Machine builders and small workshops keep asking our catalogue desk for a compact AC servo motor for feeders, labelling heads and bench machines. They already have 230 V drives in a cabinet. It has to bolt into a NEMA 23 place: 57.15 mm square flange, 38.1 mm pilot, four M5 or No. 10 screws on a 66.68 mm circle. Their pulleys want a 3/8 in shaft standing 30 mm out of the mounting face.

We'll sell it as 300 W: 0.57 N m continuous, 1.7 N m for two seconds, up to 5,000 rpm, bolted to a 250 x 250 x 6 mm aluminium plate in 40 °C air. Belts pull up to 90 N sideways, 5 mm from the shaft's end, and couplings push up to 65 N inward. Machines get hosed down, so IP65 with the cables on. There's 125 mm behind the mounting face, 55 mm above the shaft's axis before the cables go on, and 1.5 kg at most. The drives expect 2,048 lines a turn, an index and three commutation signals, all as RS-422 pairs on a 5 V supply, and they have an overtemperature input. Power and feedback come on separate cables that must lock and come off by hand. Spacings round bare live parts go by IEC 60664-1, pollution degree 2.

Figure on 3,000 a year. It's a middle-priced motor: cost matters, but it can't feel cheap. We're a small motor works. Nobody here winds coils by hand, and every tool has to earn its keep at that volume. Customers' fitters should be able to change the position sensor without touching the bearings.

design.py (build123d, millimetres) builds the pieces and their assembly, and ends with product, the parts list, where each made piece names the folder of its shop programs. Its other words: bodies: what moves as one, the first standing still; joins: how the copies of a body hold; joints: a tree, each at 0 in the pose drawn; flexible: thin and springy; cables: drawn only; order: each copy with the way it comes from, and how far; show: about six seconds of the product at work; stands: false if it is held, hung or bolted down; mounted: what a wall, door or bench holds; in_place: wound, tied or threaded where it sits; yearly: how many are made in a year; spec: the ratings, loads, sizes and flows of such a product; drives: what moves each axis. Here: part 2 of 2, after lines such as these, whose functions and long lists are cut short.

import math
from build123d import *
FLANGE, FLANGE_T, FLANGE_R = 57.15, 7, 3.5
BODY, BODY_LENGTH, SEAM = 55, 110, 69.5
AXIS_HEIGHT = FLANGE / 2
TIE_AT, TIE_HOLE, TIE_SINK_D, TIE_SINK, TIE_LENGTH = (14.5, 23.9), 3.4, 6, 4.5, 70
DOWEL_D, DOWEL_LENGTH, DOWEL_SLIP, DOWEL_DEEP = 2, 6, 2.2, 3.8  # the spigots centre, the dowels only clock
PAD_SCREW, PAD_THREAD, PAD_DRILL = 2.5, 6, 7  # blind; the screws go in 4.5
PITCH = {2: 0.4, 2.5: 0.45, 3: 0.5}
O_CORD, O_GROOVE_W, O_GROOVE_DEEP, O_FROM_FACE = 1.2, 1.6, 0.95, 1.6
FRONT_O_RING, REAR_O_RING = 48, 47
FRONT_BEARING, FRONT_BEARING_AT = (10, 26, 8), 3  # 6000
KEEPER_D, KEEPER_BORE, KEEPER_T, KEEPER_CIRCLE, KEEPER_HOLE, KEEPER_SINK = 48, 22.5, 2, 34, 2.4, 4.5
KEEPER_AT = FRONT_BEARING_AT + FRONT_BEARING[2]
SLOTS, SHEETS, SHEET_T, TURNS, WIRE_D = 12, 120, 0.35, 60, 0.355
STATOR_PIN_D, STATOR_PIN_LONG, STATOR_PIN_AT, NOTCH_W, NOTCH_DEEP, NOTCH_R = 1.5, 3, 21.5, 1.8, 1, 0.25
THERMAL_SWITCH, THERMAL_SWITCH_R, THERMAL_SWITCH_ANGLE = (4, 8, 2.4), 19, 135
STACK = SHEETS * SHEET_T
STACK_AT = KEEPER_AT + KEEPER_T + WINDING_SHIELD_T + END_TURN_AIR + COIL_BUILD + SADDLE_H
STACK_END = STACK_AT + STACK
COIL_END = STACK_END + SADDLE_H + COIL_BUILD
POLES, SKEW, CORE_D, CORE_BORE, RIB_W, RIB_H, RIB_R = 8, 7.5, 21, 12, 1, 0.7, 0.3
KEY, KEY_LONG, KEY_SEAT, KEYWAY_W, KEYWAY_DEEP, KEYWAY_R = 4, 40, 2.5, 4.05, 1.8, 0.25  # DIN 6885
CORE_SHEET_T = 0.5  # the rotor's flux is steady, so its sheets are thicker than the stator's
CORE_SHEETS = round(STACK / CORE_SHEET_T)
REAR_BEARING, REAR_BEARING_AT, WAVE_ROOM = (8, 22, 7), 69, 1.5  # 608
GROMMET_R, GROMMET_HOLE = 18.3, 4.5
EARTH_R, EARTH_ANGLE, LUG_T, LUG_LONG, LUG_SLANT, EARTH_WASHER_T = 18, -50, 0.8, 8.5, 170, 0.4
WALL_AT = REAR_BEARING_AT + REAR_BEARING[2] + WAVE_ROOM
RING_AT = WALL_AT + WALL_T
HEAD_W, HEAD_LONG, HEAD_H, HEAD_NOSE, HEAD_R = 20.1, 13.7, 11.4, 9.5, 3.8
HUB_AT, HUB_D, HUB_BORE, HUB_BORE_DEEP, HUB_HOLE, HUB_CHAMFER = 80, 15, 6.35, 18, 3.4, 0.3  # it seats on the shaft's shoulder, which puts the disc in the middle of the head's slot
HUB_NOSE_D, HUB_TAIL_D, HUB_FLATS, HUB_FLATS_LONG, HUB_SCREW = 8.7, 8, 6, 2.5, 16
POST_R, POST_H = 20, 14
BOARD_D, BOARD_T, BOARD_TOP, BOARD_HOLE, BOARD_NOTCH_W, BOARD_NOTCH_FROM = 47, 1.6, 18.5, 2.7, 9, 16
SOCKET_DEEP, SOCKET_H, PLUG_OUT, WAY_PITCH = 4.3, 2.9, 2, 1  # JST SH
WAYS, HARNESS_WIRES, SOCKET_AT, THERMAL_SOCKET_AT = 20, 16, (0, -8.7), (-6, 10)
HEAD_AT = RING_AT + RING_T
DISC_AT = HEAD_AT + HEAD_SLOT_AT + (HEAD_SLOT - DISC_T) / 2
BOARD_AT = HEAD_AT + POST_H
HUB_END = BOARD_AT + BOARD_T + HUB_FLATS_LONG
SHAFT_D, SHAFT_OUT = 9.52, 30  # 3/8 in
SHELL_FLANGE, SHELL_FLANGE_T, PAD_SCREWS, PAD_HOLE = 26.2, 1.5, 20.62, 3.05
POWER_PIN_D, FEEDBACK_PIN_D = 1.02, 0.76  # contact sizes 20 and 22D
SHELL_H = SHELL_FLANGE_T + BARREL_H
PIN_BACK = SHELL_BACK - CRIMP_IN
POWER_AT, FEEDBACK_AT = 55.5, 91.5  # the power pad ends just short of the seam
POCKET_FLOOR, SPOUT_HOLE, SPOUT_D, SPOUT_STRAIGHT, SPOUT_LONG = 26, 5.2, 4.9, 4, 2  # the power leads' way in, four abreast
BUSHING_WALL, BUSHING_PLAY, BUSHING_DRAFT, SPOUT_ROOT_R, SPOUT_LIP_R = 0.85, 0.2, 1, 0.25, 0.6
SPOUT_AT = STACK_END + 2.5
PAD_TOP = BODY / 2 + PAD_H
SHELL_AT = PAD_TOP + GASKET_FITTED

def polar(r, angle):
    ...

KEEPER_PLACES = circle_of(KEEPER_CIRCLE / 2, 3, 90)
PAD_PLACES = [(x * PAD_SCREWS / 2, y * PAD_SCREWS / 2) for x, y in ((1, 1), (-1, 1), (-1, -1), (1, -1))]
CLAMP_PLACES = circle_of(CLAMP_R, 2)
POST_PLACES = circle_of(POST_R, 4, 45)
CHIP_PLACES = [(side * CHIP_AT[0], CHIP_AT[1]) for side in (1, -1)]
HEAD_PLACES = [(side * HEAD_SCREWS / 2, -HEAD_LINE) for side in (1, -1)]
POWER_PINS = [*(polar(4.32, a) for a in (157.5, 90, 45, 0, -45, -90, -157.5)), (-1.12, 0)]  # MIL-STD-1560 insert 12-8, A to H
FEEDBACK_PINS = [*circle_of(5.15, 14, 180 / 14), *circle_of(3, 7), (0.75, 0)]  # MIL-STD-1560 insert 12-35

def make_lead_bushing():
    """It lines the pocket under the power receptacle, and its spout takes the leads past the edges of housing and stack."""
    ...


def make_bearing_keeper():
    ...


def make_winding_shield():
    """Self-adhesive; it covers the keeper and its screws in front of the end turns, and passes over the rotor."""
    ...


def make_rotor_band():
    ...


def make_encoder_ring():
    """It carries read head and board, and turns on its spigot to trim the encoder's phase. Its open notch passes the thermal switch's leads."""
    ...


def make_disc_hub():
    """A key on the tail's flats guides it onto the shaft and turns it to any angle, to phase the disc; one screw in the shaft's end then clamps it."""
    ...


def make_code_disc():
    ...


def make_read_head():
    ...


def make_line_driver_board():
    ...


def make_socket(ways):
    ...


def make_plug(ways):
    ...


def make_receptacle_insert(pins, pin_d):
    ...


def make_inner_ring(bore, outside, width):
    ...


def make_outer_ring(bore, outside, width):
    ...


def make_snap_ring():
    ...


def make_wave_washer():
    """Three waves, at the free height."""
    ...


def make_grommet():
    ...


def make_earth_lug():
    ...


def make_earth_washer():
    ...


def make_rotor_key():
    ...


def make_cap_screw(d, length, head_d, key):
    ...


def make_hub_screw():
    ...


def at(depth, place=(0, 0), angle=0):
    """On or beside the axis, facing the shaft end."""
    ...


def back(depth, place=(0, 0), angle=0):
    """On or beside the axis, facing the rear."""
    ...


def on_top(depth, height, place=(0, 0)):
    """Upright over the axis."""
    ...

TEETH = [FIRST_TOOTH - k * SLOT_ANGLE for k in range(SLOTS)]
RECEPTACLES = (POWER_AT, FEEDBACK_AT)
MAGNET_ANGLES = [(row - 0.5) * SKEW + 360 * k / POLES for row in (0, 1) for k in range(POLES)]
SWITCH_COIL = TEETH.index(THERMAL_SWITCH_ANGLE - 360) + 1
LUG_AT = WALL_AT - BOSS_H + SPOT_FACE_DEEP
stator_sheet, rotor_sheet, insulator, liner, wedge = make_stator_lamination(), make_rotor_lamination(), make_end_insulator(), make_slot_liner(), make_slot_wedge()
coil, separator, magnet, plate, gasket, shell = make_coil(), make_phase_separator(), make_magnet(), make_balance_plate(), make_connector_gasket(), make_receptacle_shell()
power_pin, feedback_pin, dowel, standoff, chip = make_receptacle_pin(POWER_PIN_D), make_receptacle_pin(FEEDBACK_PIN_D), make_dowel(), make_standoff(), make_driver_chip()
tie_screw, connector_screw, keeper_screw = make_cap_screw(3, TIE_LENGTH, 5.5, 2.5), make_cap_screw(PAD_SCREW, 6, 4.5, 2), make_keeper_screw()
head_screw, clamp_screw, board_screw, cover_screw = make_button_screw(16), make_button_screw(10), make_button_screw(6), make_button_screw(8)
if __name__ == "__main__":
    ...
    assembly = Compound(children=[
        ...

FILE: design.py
        on_top(STACK_AT + STACK / 2, CORE_BORE / 2 - KEY_SEAT) * make_rotor_key(),  # Rotor key-1
        *[place * plate for place in (at(STACK_AT), back(STACK_END))],  # Balance plate
        *[(at(STACK_AT + (k + 1) * CORE_SHEET_T) if k < CORE_SHEETS / 2 else back(STACK_AT + k * CORE_SHEET_T)) * rotor_sheet for k in range(CORE_SHEETS)],  # Rotor lamination
        *[at(STACK_AT + (k // POLES + 1) * STACK / 2, angle=a) * magnet for k, a in enumerate(MAGNET_ANGLES)],  # Magnet
        at(STACK_END) * make_rotor_band(),  # Rotor band-1
        at(KEEPER_AT) * make_inner_ring(*FRONT_BEARING),  # Front bearing inner-1
        at(KEEPER_AT) * make_outer_ring(*FRONT_BEARING),  # Front bearing outer-1
        at(FRONT_BEARING_AT) * make_snap_ring(),  # Snap ring-1
        back(KEEPER_AT) * make_bearing_keeper(),  # Bearing keeper-1
        *[back(KEEPER_AT + KEEPER_T, p) * keeper_screw for p in KEEPER_PLACES],  # Keeper screw
        back(KEEPER_AT + KEEPER_T) * make_winding_shield(),  # Winding shield-1
        back(REAR_BEARING_AT) * make_inner_ring(*REAR_BEARING),  # Rear bearing inner-1
        back(REAR_BEARING_AT) * make_outer_ring(*REAR_BEARING),  # Rear bearing outer-1
        at(WALL_AT - WAVE_ROOM / 2) * make_wave_washer(),  # Wave washer-1
        at(WALL_AT, (0, GROMMET_R)) * make_grommet(),  # Grommet-1
        at(LUG_AT, polar(EARTH_R, EARTH_ANGLE), EARTH_ANGLE + LUG_SLANT) * make_earth_lug(),  # Earth lug-1
        at(LUG_AT - LUG_T, polar(EARTH_R, EARTH_ANGLE)) * make_earth_washer(),  # Earth washer-1
        at(LUG_AT - LUG_T - EARTH_WASHER_T, polar(EARTH_R, EARTH_ANGLE)) * make_cap_screw(3, 6, 5.5, 2.5),  # Earth screw-1
        at(RING_AT) * make_encoder_ring(),  # Encoder ring-1
        *[back(HEAD_AT, p) * clamp_screw for p in CLAMP_PLACES],  # Clamp screw
        at(HUB_AT) * make_disc_hub(),  # Disc hub-1
        back(HUB_END) * make_hub_screw(),  # Hub screw-1
        at(DISC_AT) * make_code_disc(),  # Code disc-1
        at(HEAD_AT) * make_read_head(),  # Read head-1
        *[back(HEAD_AT + HEAD_H, p) * head_screw for p in HEAD_PLACES],  # Head screw
        *[back(HEAD_AT, p) * standoff for p in POST_PLACES],  # Standoff
        back(BOARD_AT) * make_line_driver_board(),  # Line driver board-1
        *[at(BOARD_AT, p) * chip for p in CHIP_PLACES],  # Driver chip
        *[back(BOARD_AT + BOARD_T, p) * board_screw for p in POST_PLACES],  # Board screw
        back(BOARD_AT + BOARD_T, SOCKET_AT, 180) * make_socket(WAYS),  # Board socket-1
        back(BOARD_AT + BOARD_T, SOCKET_AT, 180) * make_plug(WAYS),  # Harness plug-1
        back(BOARD_AT + BOARD_T, THERMAL_SOCKET_AT) * make_socket(2),  # Thermal socket-1
        back(BOARD_AT + BOARD_T, THERMAL_SOCKET_AT) * make_plug(2),  # Thermal plug-1
        on_top(POWER_AT, PAD_TOP) * Rot(180, 0, 0) * make_lead_bushing(),  # Lead bushing-1
        *[on_top(d, PAD_TOP) * gasket for d in RECEPTACLES],  # Connector gasket
        on_top(POWER_AT, SHELL_AT) * shell,  # Power shell-1
        on_top(POWER_AT, SHELL_AT) * make_receptacle_insert(POWER_PINS, POWER_PIN_D),  # Power insert-1
        *[on_top(POWER_AT, SHELL_AT, p) * power_pin for p in POWER_PINS],  # Power pin
        on_top(FEEDBACK_AT, SHELL_AT) * shell,  # Feedback shell-1
        on_top(FEEDBACK_AT, SHELL_AT) * make_receptacle_insert(FEEDBACK_PINS, FEEDBACK_PIN_D),  # Feedback insert-1
        *[on_top(FEEDBACK_AT, SHELL_AT, p) * feedback_pin for p in FEEDBACK_PINS],  # Feedback pin
        *[on_top(d, SHELL_AT + SHELL_FLANGE_T, p) * connector_screw for d in RECEPTACLES for p in PAD_PLACES],  # Connector screw
    ])


# Wiring. Points are (across, up from the axis, depth).

def world(p):
    return Vector(-p[2], p[0], AXIS_HEIGHT + p[1])


def lead(d, colour, corners):
    """A wire along straight runs, bent at three diameters' radius round each corner."""
    points = [world(p) for p in corners]
    runs = [(b - a).normalized() for a, b in zip(points, points[1:])]
    through = [(points[0], runs[0])]
    for corner, before, after in zip(points[1:], runs, runs[1:]):
        cut = 3.1 * d * math.tan(math.radians(before.get_angle(after) / 2))
        through += [(corner - before * cut, before), (corner + after * cut, after)]
    through.append((points[-1], runs[-1]))
    return {"d": d, "finish": colour, "through": [["frame", list(p), list(way)] for p, way in through]}


def jumper(r, start, end):
    """Sleeved magnet wire from one coil's end turn, round behind its neighbours, to another's."""
    steps = round((start - end) / 15)
    return lead(0.6, "copper", [(*polar(r, start + (end - start) * k / steps), COIL_END + (0.7 if 0 < k < steps else 0.1)) for k in range(steps + 1)])


def crimp(depth, pin):
    """The rear end of a receptacle's pin."""
    return (pin[1], SHELL_AT - PIN_BACK, depth - pin[0])


def down_from(p, height):
    return (p[0], height, p[2])


def power_leads():
    """They are crimped to their pins on the bench, run over the bushing's floor and go down its spout, then past two coil ends, where they are laced.
    The phases are joined to the coils while the rear is open; the earth lead is long enough to hold the rear housing aside."""
    v, u, earth, w = [crimp(POWER_AT, POWER_PINS["ABCDEFGH".index(pin)]) for pin in "BDFH"]
    d, pitch, r, crown = 1.1, 1.2, 20, LUG_AT - 1.3
    floor, level = POCKET_FLOOR + BUSHING_WALL + 0.8, 21.3
    x, y, _ = (Rot(0, 0, EARTH_ANGLE) * Pos(EARTH_R, 0, 0) * Rot(0, 0, LUG_SLANT) * Pos(0, LUG_LONG, 0)).position

    def way_in(start, lane, depth):
        """lane: its place across the spout. The lead from the foremost pin bows round the middle one."""
        across, bow = lane * pitch, [(-pitch, floor, w[2])] if start == u else []
        return [start, down_from(start, floor), *bow, (across, floor, SPOUT_AT + 0.5), (across, level, SPOUT_AT + 1), (across, level, depth)]

    def to_coil(start, lane, depth, *angles):
        return [*way_in(start, lane, depth), *[(*polar(r, a), depth) for a in angles], (*polar(r, angles[-1]), COIL_END)]

    return [
        lead(d, "black plastic", to_coil(v, 1.5, COIL_END + 6.1, 66)),
        lead(d, "grey plastic", to_coil(w, 0.5, COIL_END + 7.3, 66, 45)),
        lead(d, "brown plastic", to_coil(u, -0.5, COIL_END + 8.5, 65, 42, 18)),
        lead(d, "green plastic", [*way_in(earth, -1.5, COIL_END + 7.1), *[(*polar(r + 0.5, a), COIL_END + 7.1) for a in range(115, 250, 25)], (*polar(r - 1, 265), crown), (x, y, crown)]),
    ]


def coil_links():
    """Four coils in series in each phase; the last of each meet in the star point."""
    links = [jumper(r, TEETH[k] - 3, TEETH[k + 3] + 3) for phase, r in enumerate((18.4, 16.1, 16.7)) for k in range(phase, SLOTS - 3, 3)]
    return links + [jumper(15.9, TEETH[k], TEETH[k + 1]) for k in (SLOTS - 3, SLOTS - 2)]


def feedback_leads():
    """The harness is made up on the bench. Its wires, 75 to 90 long, pass over the board and lie round the wall behind it, half on each side,
    so that the plug can be drawn well out of the housing, or the receptacle lifted off."""
    pins = sorted(sorted((crimp(FEEDBACK_AT, p) for p in FEEDBACK_PINS), key=lambda p: -p[2])[:HARNESS_WIRES])
    colours = ["red", "black", "blue", "white", "green", "yellow", "orange", "violet"]
    mouth, plug, half = SOCKET_AT[1] - SOCKET_DEEP / 2 - PLUG_OUT, BOARD_AT + BOARD_T + SOCKET_H / 2, HARNESS_WIRES // 2
    leads = []
    for side, wires in ((-1, pins[:half]), (1, pins[half:])):
        for k, p in enumerate(sorted(wires, key=lambda p: p[2])):
            r, layer, way = BOARD_TOP + 1.8 + 0.8 * (k // 2), plug + 1.2 + 0.8 * (k % 2), (WAYS / 2 - k - 0.5) * WAY_PITCH
            last = -math.degrees(math.acos(way / r))
            first = 86 + 2.5 * (k % 2)
            bow = [polar(r, first + (last - first) * n / 6) for n in range(7)]
            leads.append(lead(0.7, colours[k] + " plastic", [
                p, down_from(p, r), *[(side * x, y, layer) for x, y in bow[:-1]], (side * way, bow[-1][1], layer - 0.8), (side * way, mouth, plug)]))
    return leads


def thermal_leads():
    """Through the grommet and the ring's notch, over the board, and down into their own plug."""
    mouth, plug = THERMAL_SOCKET_AT[1] + SOCKET_DEEP / 2 + PLUG_OUT, BOARD_AT + BOARD_T + SOCKET_H / 2
    leads = []
    for side in (-1, 1):
        x, y, _ = (Rot(0, 0, THERMAL_SWITCH_ANGLE) * Pos(THERMAL_SWITCH_R - side * 0.8, -THERMAL_SWITCH[1] / 2, 0)).position
        depth, way, level = COIL_END + THERMAL_SWITCH[2] / 2, THERMAL_SOCKET_AT[0] + side * WAY_PITCH / 2, BOARD_TOP + 2
        leads.append(lead(0.8, "white plastic", [
            (x, y, depth), (x + 1.6, y + 1.6, depth), (side * 0.45, GROMMET_R, WALL_AT - 3), (side * 0.45, GROMMET_R, HEAD_AT - 2),
            (way, level, HEAD_AT + 4), (way, level, plug), (way, mouth, plug)]))
    return leads


def copies(name, first, last=None):
    """Names of copies 1 to first, or first to last."""
    return [f"{name}-{k}" for k in (range(1, first + 1) if last is None else range(first, last + 1))]


def put(names, way, travel):
    return {"put": [names] if isinstance(names, str) else names, "from": way, "travel": travel}


def thread(d, start, end, male=False):
    return {"male": male, "d": d, "pitch": PITCH[d], "from": start, "to": end}


FRONT, REAR, ABOVE, BELOW, FAR_SIDE = [1, 0, 0], [-1, 0, 0], [0, 0, 1], [0, 0, -1], [0, 1, 0]
BLACK = "#16181a paint"
# The cables' plugs are MS27473E12B8S and MS27473E12B35S, whose coupling rings, 26.2 across, stop 3.7 over the flanges
POWER_RECEPTACLE = "bayonet box receptacle MS27508E12B8P, MIL-DTL-38999 series II, shell 12, 8 pins of size 20, 600 V 7.5 A"
FEEDBACK_RECEPTACLE = "bayonet box receptacle MS27508E12B35P, MIL-DTL-38999 series II, shell 12, 22 pins of size 22D, 400 V 5 A"
CORE_STRIP = "strip to EN 10106, insulated with bonding varnish"
SLOT_FILM = "aramid-faced polyester, class F (155 C)"
STATOR_SHEETS, ROTOR_SHEETS = copies("Stator lamination", SHEETS), copies("Rotor lamination", CORE_SHEETS)

product = {
    "name": "AC servo motor, MG series, NEMA 23",
    "yearly": 3000,
    "pieces": {
        "Stator housing": {"folder": "stator_housing", "material": "aluminium 6063-T6", "finish": BLACK},
        "Front flange": {"folder": "front_flange", "material": "aluminium 6061-T6", "finish": BLACK},
        "Rear housing": {"folder": "rear_housing", "material": "aluminium A380", "finish": BLACK},
        "Rear cover": {"folder": "rear_cover", "material": "steel DC01", "finish": BLACK},
        "Cover gasket": {"folder": "cover_gasket", "material": "rubber NBR", "finish": "black rubber"},
        "Lead bushing": {"folder": "lead_bushing", "material": "PBT-GF30 V0", "finish": "#d8cf9a plastic"},
        "Connector gasket": {"folder": "connector_gasket", "material": "rubber NBR", "finish": "black rubber"},
        "Rating label": {"folder": "rating_label", "material": "PET", "finish": "#b8babc plastic"},
        "Stator lamination": {"folder": "stator_lamination", "material": "electrical steel M270-35A", "finish": "steel"},  # both stacks: the strip comes insulated with bonding varnish
        "Slot liner": {"folder": "slot_liner", "material": "PET", "finish": "#efe8d0 plastic", "flexible": True},
        "Slot wedge": {"folder": "slot_wedge", "material": "PET", "finish": "#efe8d0 plastic"},
        "Phase separator": {"folder": "phase_separator", "material": "PET", "finish": "#efe8d0 plastic"},
        "Winding shield": {"folder": "winding_shield", "material": "PET", "finish": "#efe8d0 plastic"},
        "End insulator": {"folder": "end_insulator", "material": "PBT-GF30 V0", "finish": "#d8cf9a plastic"},
        "Shaft": {"folder": "shaft", "material": "stainless steel 420", "finish": "stainless steel"},
        "Rotor lamination": {"folder": "rotor_lamination", "material": "electrical steel M400-50A", "finish": "steel"},
        "Balance plate": {"folder": "balance_plate", "material": "brass C360", "finish": "brass"},
        "Bearing keeper": {"folder": "bearing_keeper", "material": "steel DC01", "finish": "zinc steel"},
        "Encoder ring": {"folder": "encoder_ring", "material": "free-cutting steel 11SMnPb30", "finish": "zinc steel"},
        "Disc hub": {"folder": "disc_hub", "material": "brass C360", "finish": "brass"},
        "Line driver board": {"folder": "line_driver_board", "material": "FR4", "finish": "green plastic"},
        "Coil": {"bought": f"enamelled copper wire {WIRE_D}, grade 2, class 180, {TURNS} turns", "material": "copper", "finish": "copper", "grams": 6},  # the wire is bought, and the maker winds it
        "Thermal switch": {"bought": "bimetal thermal switch in an insulating sleeve, opens at 130 C, 250 V 2 A", "finish": "white plastic", "grams": 0.5},
        "Magnet": {"bought": "NdFeB arc magnet N38SH, nickel plated, R13 x R10.5 x 21", "material": "steel", "finish": "nickel", "grams": 3.15},
        "Rotor band": {"bought": "glass banding tape, resin impregnated, 0.15 thick", "finish": "#d9c98a plastic", "grams": 1},
        "Front bearing inner": {"bought": "BEARING 6000"},
        "Front bearing outer": {"bought": "BEARING 6000"},
        "Rear bearing inner": {"bought": "BEARING 608"},
        "Rear bearing outer": {"bought": "BEARING 608"},
        "Snap ring": {"bought": "circlip DIN 471 10 x 1", "material": "spring steel", "finish": "blackened steel", "grams": 0.3, "flexible": True},
        "Wave washer": {"bought": "wave spring washer for a 22 mm bearing, 25 N at 1.5 mm", "material": "spring steel", "finish": "blackened steel", "grams": 0.2, "flexible": True},
        "Shaft seal": {"bought": "rotary shaft seal TC 10 x 18 x 4, FKM", "material": "rubber FKM", "finish": "#0f5a44 rubber", "grams": 2},
        "Front O-ring": {"bought": f"ORING {FRONT_O_RING}x{O_CORD}"},
        "Rear O-ring": {"bought": f"ORING {REAR_O_RING}x{O_CORD}"},
        "Grommet": {"bought": "grommet for a 4.5 hole in a 4 mm wall", "material": "rubber NBR", "finish": "black rubber", "grams": 0.1},
        "Earth lug": {"bought": "ring terminal M3, tinned", "material": "copper", "finish": "tin", "grams": 0.4},
        "Earth washer": {"bought": "serrated lock washer DIN 6798 A 3.2", "material": "spring steel", "finish": "zinc steel", "grams": 0.06},
        "Rotor key": {"bought": f"parallel key DIN 6885 A {KEY} x {KEY} x {KEY_LONG}", "material": "steel C45", "finish": "steel", "grams": 4.9},
        "Stator pin": {"bought": f"ISO2338 {STATOR_PIN_D}x{STATOR_PIN_LONG}"},
        "Code disc": {"bought": "optical code disc 33 mm, 2048 lines, index and 8-pole commutation tracks", "material": "glass", "finish": "chrome", "grams": 1.2},
        "Read head": {"bought": "optical encoder read head, 6 channels, 5 V 60 mA, 200 kHz", "material": "PPS-GF40", "finish": "black plastic", "grams": 4},
        "Driver chip": {"bought": "quad RS-422 line driver AM26C31Q, SO-16, -40 to 125 C", "finish": "black plastic", "grams": 0.15},
        "Board socket": {"bought": "socket JST SM20B-SRSS-TB", "material": "PA6", "finish": "#e8e0c8 plastic", "grams": 0.3},
        "Harness plug": {"bought": "plug JST SHR-20V-S", "material": "PBT-GF30", "finish": "white plastic", "grams": 0.2},
        "Thermal socket": {"bought": "socket JST SM02B-SRSS-TB", "material": "PA6", "finish": "#e8e0c8 plastic", "grams": 0.07},
        "Thermal plug": {"bought": "plug JST SHR-02V-S", "material": "PBT-GF30", "finish": "white plastic", "grams": 0.03},  # its crimped contacts click in once they are through the grommet
        "Standoff": {"bought": "hexagon standoff M2.5 x 14, male and female", "material": "brass", "finish": "brass", "grams": 1.5,
                     "threads": [thread(2.5, [0, 0, 0], [0, 0, -4], True), thread(2.5, [0, 0, POST_H], [0, 0, POST_H - 7])]},
        "Power shell": {"bought": POWER_RECEPTACLE, "material": "aluminium", "finish": "#67644a paint", "grams": 5.4},
        "Power insert": {"bought": POWER_RECEPTACLE, "material": "PBT-GF30 V0", "finish": "#2e2410 plastic", "grams": 2.8},
        "Power pin": {"bought": POWER_RECEPTACLE, "material": "brass", "finish": "gold", "grams": 0.1},
        "Feedback shell": {"bought": FEEDBACK_RECEPTACLE, "material": "aluminium", "finish": "#67644a paint", "grams": 5.4},
        "Feedback insert": {"bought": FEEDBACK_RECEPTACLE, "material": "PBT-GF30 V0", "finish": "#2e2410 plastic", "grams": 2.8},
        "Feedback pin": {"bought": FEEDBACK_RECEPTACLE, "material": "brass", "finish": "gold", "grams": 0.06},
        # Every screw but the earth screw goes in with medium threadlocker, and so do the standoffs; it is not listed under joins
        "Connector screw": {"bought": f"ISO4762 M{PAD_SCREW}x6", "finish": "stainless steel"},
        "Tie screw": {"bought": f"ISO4762 M3x{TIE_LENGTH}"},
        "Cover screw": {"bought": "ISO7380 M2.5x8", "finish": "stainless steel"},
        "Keeper screw": {"bought": "ISO10642 M2x6"},
        "Earth screw": {"bought": "ISO4762 M3x6"},
        "Clamp screw": {"bought": "ISO7380 M2.5x10"},
        "Head screw": {"bought": "ISO7380 M2.5x16"},
        "Board screw": {"bought": "ISO7380 M2.5x6"},
        "Hub screw": {"bought": f"ISO7380 M3x{HUB_SCREW}"},
        "Dowel": {"bought": f"ISO2338 {DOWEL_D}x{DOWEL_LENGTH}"},
    },
    "bodies": {
        "frame": ["Stator housing-1"],
        "rotor": ["Shaft-1", "Rotor key-1", *ROTOR_SHEETS, *copies("Balance plate", 2), *copies("Magnet", 2 * POLES), "Rotor band-1", "Front bearing inner-1", "Rear bearing inner-1",
                  "Snap ring-1", "Disc hub-1", "Hub screw-1", "Code disc-1"],
    },
    "joins": [
        *[[sheet, "Stator housing-1", "press"] for sheet in STATOR_SHEETS],  # shrunk in, with the housing at 200 C
        ["Stator pin-1", "Stator housing-1", "press"], ["Rotor key-1", "Shaft-1", "press"],  # drawn as fitted: the pin is m6 in a reamed hole, and the keyway is P9
        *[[a, b, "glue"] for stack in (STATOR_SHEETS, ROTOR_SHEETS) for a, b in zip(stack, stack[1:])],
        *[[part, "Shaft-1", "press"] for part in (*ROTOR_SHEETS, *copies("Balance plate", 2), "Front bearing inner-1", "Rear bearing inner-1")],
        ["End insulator-1", STATOR_SHEETS[-1], "glue"], ["End insulator-2", STATOR_SHEETS[0], "glue"],  # the impregnating varnish bonds the wound stator
        *[[f"Coil-{k}", "End insulator-1", "tie"] for k in range(1, SLOTS + 1)],
        *[[f"Slot liner-{k}", f"Coil-{k}", "glue"] for k in range(1, SLOTS + 1)],
        *[[f"Slot wedge-{k}", f"Slot liner-{k}", "glue"] for k in range(1, SLOTS + 1)],
        *[[f"Phase separator-{k}", f"Slot wedge-{k}", "glue"] for k in range(1, SLOTS + 1)],
        ["Thermal switch-1", f"Coil-{SWITCH_COIL}", "glue"],
        *[[f"Magnet-{k + 1}", f"Balance plate-{k // POLES + 1}", "glue"] for k in range(2 * POLES)],  # the main bond is to the 42 sheets under each magnet
        *[[magnet, "Rotor band-1", "glue"] for magnet in copies("Magnet", 2 * POLES)],
        ["Snap ring-1", "Shaft-1", "snap"], ["Shaft seal-1", "Front flange-1", "press"], ["Grommet-1", "Rear housing-1", "snap"],  # the seal is 0.2 larger when free
        ["Dowel-1", "Front flange-1", "press"], ["Dowel-2", "Rear housing-1", "press"],  # m6 in reamed holes, drawn at the nominal size
        ["Code disc-1", "Disc hub-1", "glue"], ["Rating label-1", "Stator housing-1", "glue"], ["Winding shield-1", "Bearing keeper-1", "glue"],
        *[[part, "Line driver board-1", "solder"] for part in ("Board socket-1", "Thermal socket-1", *copies("Driver chip", 2), "Read head-1")],
        ["Harness plug-1", "Board socket-1", "press"], ["Thermal plug-1", "Thermal socket-1", "press"],  # the plugs hold by friction
    ],
    "joints": [{"name": "shaft", "type": "hinge", "on": "frame", "moves": "rotor", "at": [0, 0, AXIS_HEIGHT], "axis": FRONT}],
    "drives": [{"joint": "shaft", "by": ["Coil-1", "Magnet-1"], "rated": 0.57, "peak": 1.7, "speed": 30000, "brake": False}],  # 0.46 N m/A when hot; 5,000 rpm
    # Rails; both come from the drive in its cabinet, which also limits the current and cuts it on an emergency stop.
    #   Power: three phases, 230 V class, 1.3 A rated and 3.8 A peak for 2 s; 200 V at peak torque and full speed. Power receptacle (pins B, D and H; A, C, E and G stay idle), three 24 AWG PTFE leads, four coils a phase, star point.
    #     Rated losses are 30 W in the copper and 16 W in iron, bearings and seal; on a black 250 x 250 x 6 aluminium plate in air of 40 C the winding comes to about 90 C.
    #   Earth: pin F of the power receptacle, a lead of the same size, the ring lug on its spot face in the rear housing; from there over the bare joint faces, and the pads' bare feet to both shells.
    #   Logic: 5 V, 0.25 A. Feedback receptacle, harness plug, line driver board, read head.
    #   Encoder A, B, Z, U, V, W: read head, two RS-422 drivers, six pairs through the harness plug to the feedback receptacle.
    #   Thermal switch: two leads through the grommet to the thermal plug, over the board to the harness plug and the feedback receptacle, for the drive's overtemperature input.
    "cables": [*power_leads(), *coil_links(), *feedback_leads(), *thermal_leads()],
    "order": [
        {"group": "stator", "steps": [
            {"put": STATOR_SHEETS[:1]}, *[put(sheet, FRONT, 5) for sheet in STATOR_SHEETS[1:]],
            put(copies("Slot liner", SLOTS), FRONT, 50), put("End insulator-1", FRONT, 10), put("End insulator-2", REAR, 10),
            *[{"put": [coil], "in_place": "wound"} for coil in copies("Coil", SLOTS)],
            put(copies("Slot wedge", SLOTS), FRONT, 55), put(copies("Phase separator", SLOTS), FRONT, 55), put("Thermal switch-1", REAR, 10)]},
        {"group": "rotor", "steps": [
            {"put": ["Shaft-1"]}, put("Balance plate-1", REAR, 85), put("Rotor key-1", ABOVE, 10), *[put(sheet, REAR, 85) for sheet in ROTOR_SHEETS],
            *[put(f"Magnet-{k + 1}", [0, *polar(1, a)], 10) for k, a in enumerate(MAGNET_ANGLES)],
            put("Balance plate-2", REAR, 40), {"put": ["Rotor band-1"], "in_place": "wound"},
            put(["Rear bearing inner-1", "Rear bearing outer-1"], REAR, 35), put("Bearing keeper-1", FRONT, 50),
            put(["Front bearing inner-1", "Front bearing outer-1"], FRONT, 50), put("Snap ring-1", FRONT, 40)]},
        {"group": "front", "steps": [
            {"put": ["Front flange-1"]}, put("Dowel-1", REAR, 10), put("Front O-ring-1", REAR, 10), put("@rotor", REAR, 50), put(copies("Keeper screw", 3), REAR, 10),
            put("Winding shield-1", REAR, 90)]},
        {"group": "rear", "steps": [
            {"put": ["Rear housing-1"]}, put("Dowel-2", FRONT, 10), put("Rear O-ring-1", FRONT, 10), put("Grommet-1", FRONT, 20),
            put("Earth lug-1", FRONT, 15), put("Earth washer-1", FRONT, 15), put("Earth screw-1", FRONT, 20), put("Wave washer-1", FRONT, 15)]},
        {"group": "disc", "steps": [{"put": ["Disc hub-1"]}, put("Code disc-1", FRONT, 20)]},
        {"group": "board", "steps": [{"put": ["Line driver board-1"]}, put(copies("Driver chip", 2), FRONT, 5), put(["Board socket-1", "Thermal socket-1"], REAR, 5)]},
        {"group": "encoder", "steps": [  # built and soldered on the bench, with the hub captive; changed as one from behind: two plugs, two clamp screws and the hub's screw
            {"put": ["Encoder ring-1"]}, put("@disc", REAR, 15), put("Read head-1", BELOW, 20), put(copies("Head screw", 2), REAR, 20), put(copies("Standoff", 4), REAR, 10),
            put("@board", REAR, 15), put(copies("Board screw", 4), REAR, 15)]},
        {"put": ["Stator housing-1"]}, put("Stator pin-1", FAR_SIDE, 10), put("@stator", FRONT, 70),
        put("Lead bushing-1", ABOVE, 15), put("Connector gasket-1", ABOVE, 10), put(["Power shell-1", "Power insert-1", *copies("Power pin", len(POWER_PINS))], ABOVE, 15),

        put(copies("Connector screw", 4), ABOVE, 20), put("@rear", REAR, 15), put("@front", FRONT, 100), put(copies("Tie screw", 4), FRONT, 80), put("Shaft seal-1", FRONT, 40),
        # Direct current in two phases holds the rotor while the hub is turned to the edge of the U track and clamped; the ring then trims the phase against the back EMF.
        put("@encoder", REAR, 35), put("Hub screw-1", REAR, 25), put(copies("Clamp screw", 2), REAR, 35), {"put": ["Thermal plug-1"], "path": [[0, 0, 4.5], [-15, 0, 0]]},
        put("Connector gasket-2", ABOVE, 10), put(["Feedback shell-1", "Feedback insert-1", *copies("Feedback pin", len(FEEDBACK_PINS))], ABOVE, 15),
        put(copies("Connector screw", 5, 8), ABOVE, 20), {"put": ["Harness plug-1"], "path": [[0, 0, -4.5], [-15, 0, 0]]},
        put("Cover gasket-1", REAR, 10), put("Rear cover-1", REAR, 10), put(copies("Cover screw", 4), REAR, 15), put("Rating label-1", FAR_SIDE, 10),
    ],
    "show": [
        {"move": {"shaft": 90}, "seconds": 0.6}, {"move": {"shaft": 180}, "seconds": 0.6}, {"move": {"shaft": 270}, "seconds": 0.6},
        {"move": {"shaft": 1080}, "seconds": 2.2, "steady": True}, {"move": {"shaft": 0}, "seconds": 2}],
    "stands": False,
    "mounted": ["Front flange-1"],
    "spec": {
        "size": [BODY_LENGTH + SHAFT_OUT, FLANGE, AXIS_HEIGHT + SHELL_AT + SHELL_H],
        "grams": 1360,
        "mates": [["Front flange-1", "NEMA 23"]],
        "volts": 230, "watts": 300, "ip": 65,  # watts at the shaft; IP with both plugs mated
        "loads": [{"joint": "shaft", "newton_metres": 1.7},
                  {"on": "Shaft-1", "newtons": 90, "way": [0, 0, -1], "at": [SHAFT_OUT - 5, 0, AXIS_HEIGHT]},
                  {"on": "Shaft-1", "newtons": 65, "way": REAR, "at": [SHAFT_OUT, 0, AXIS_HEIGHT]}],
    },
}
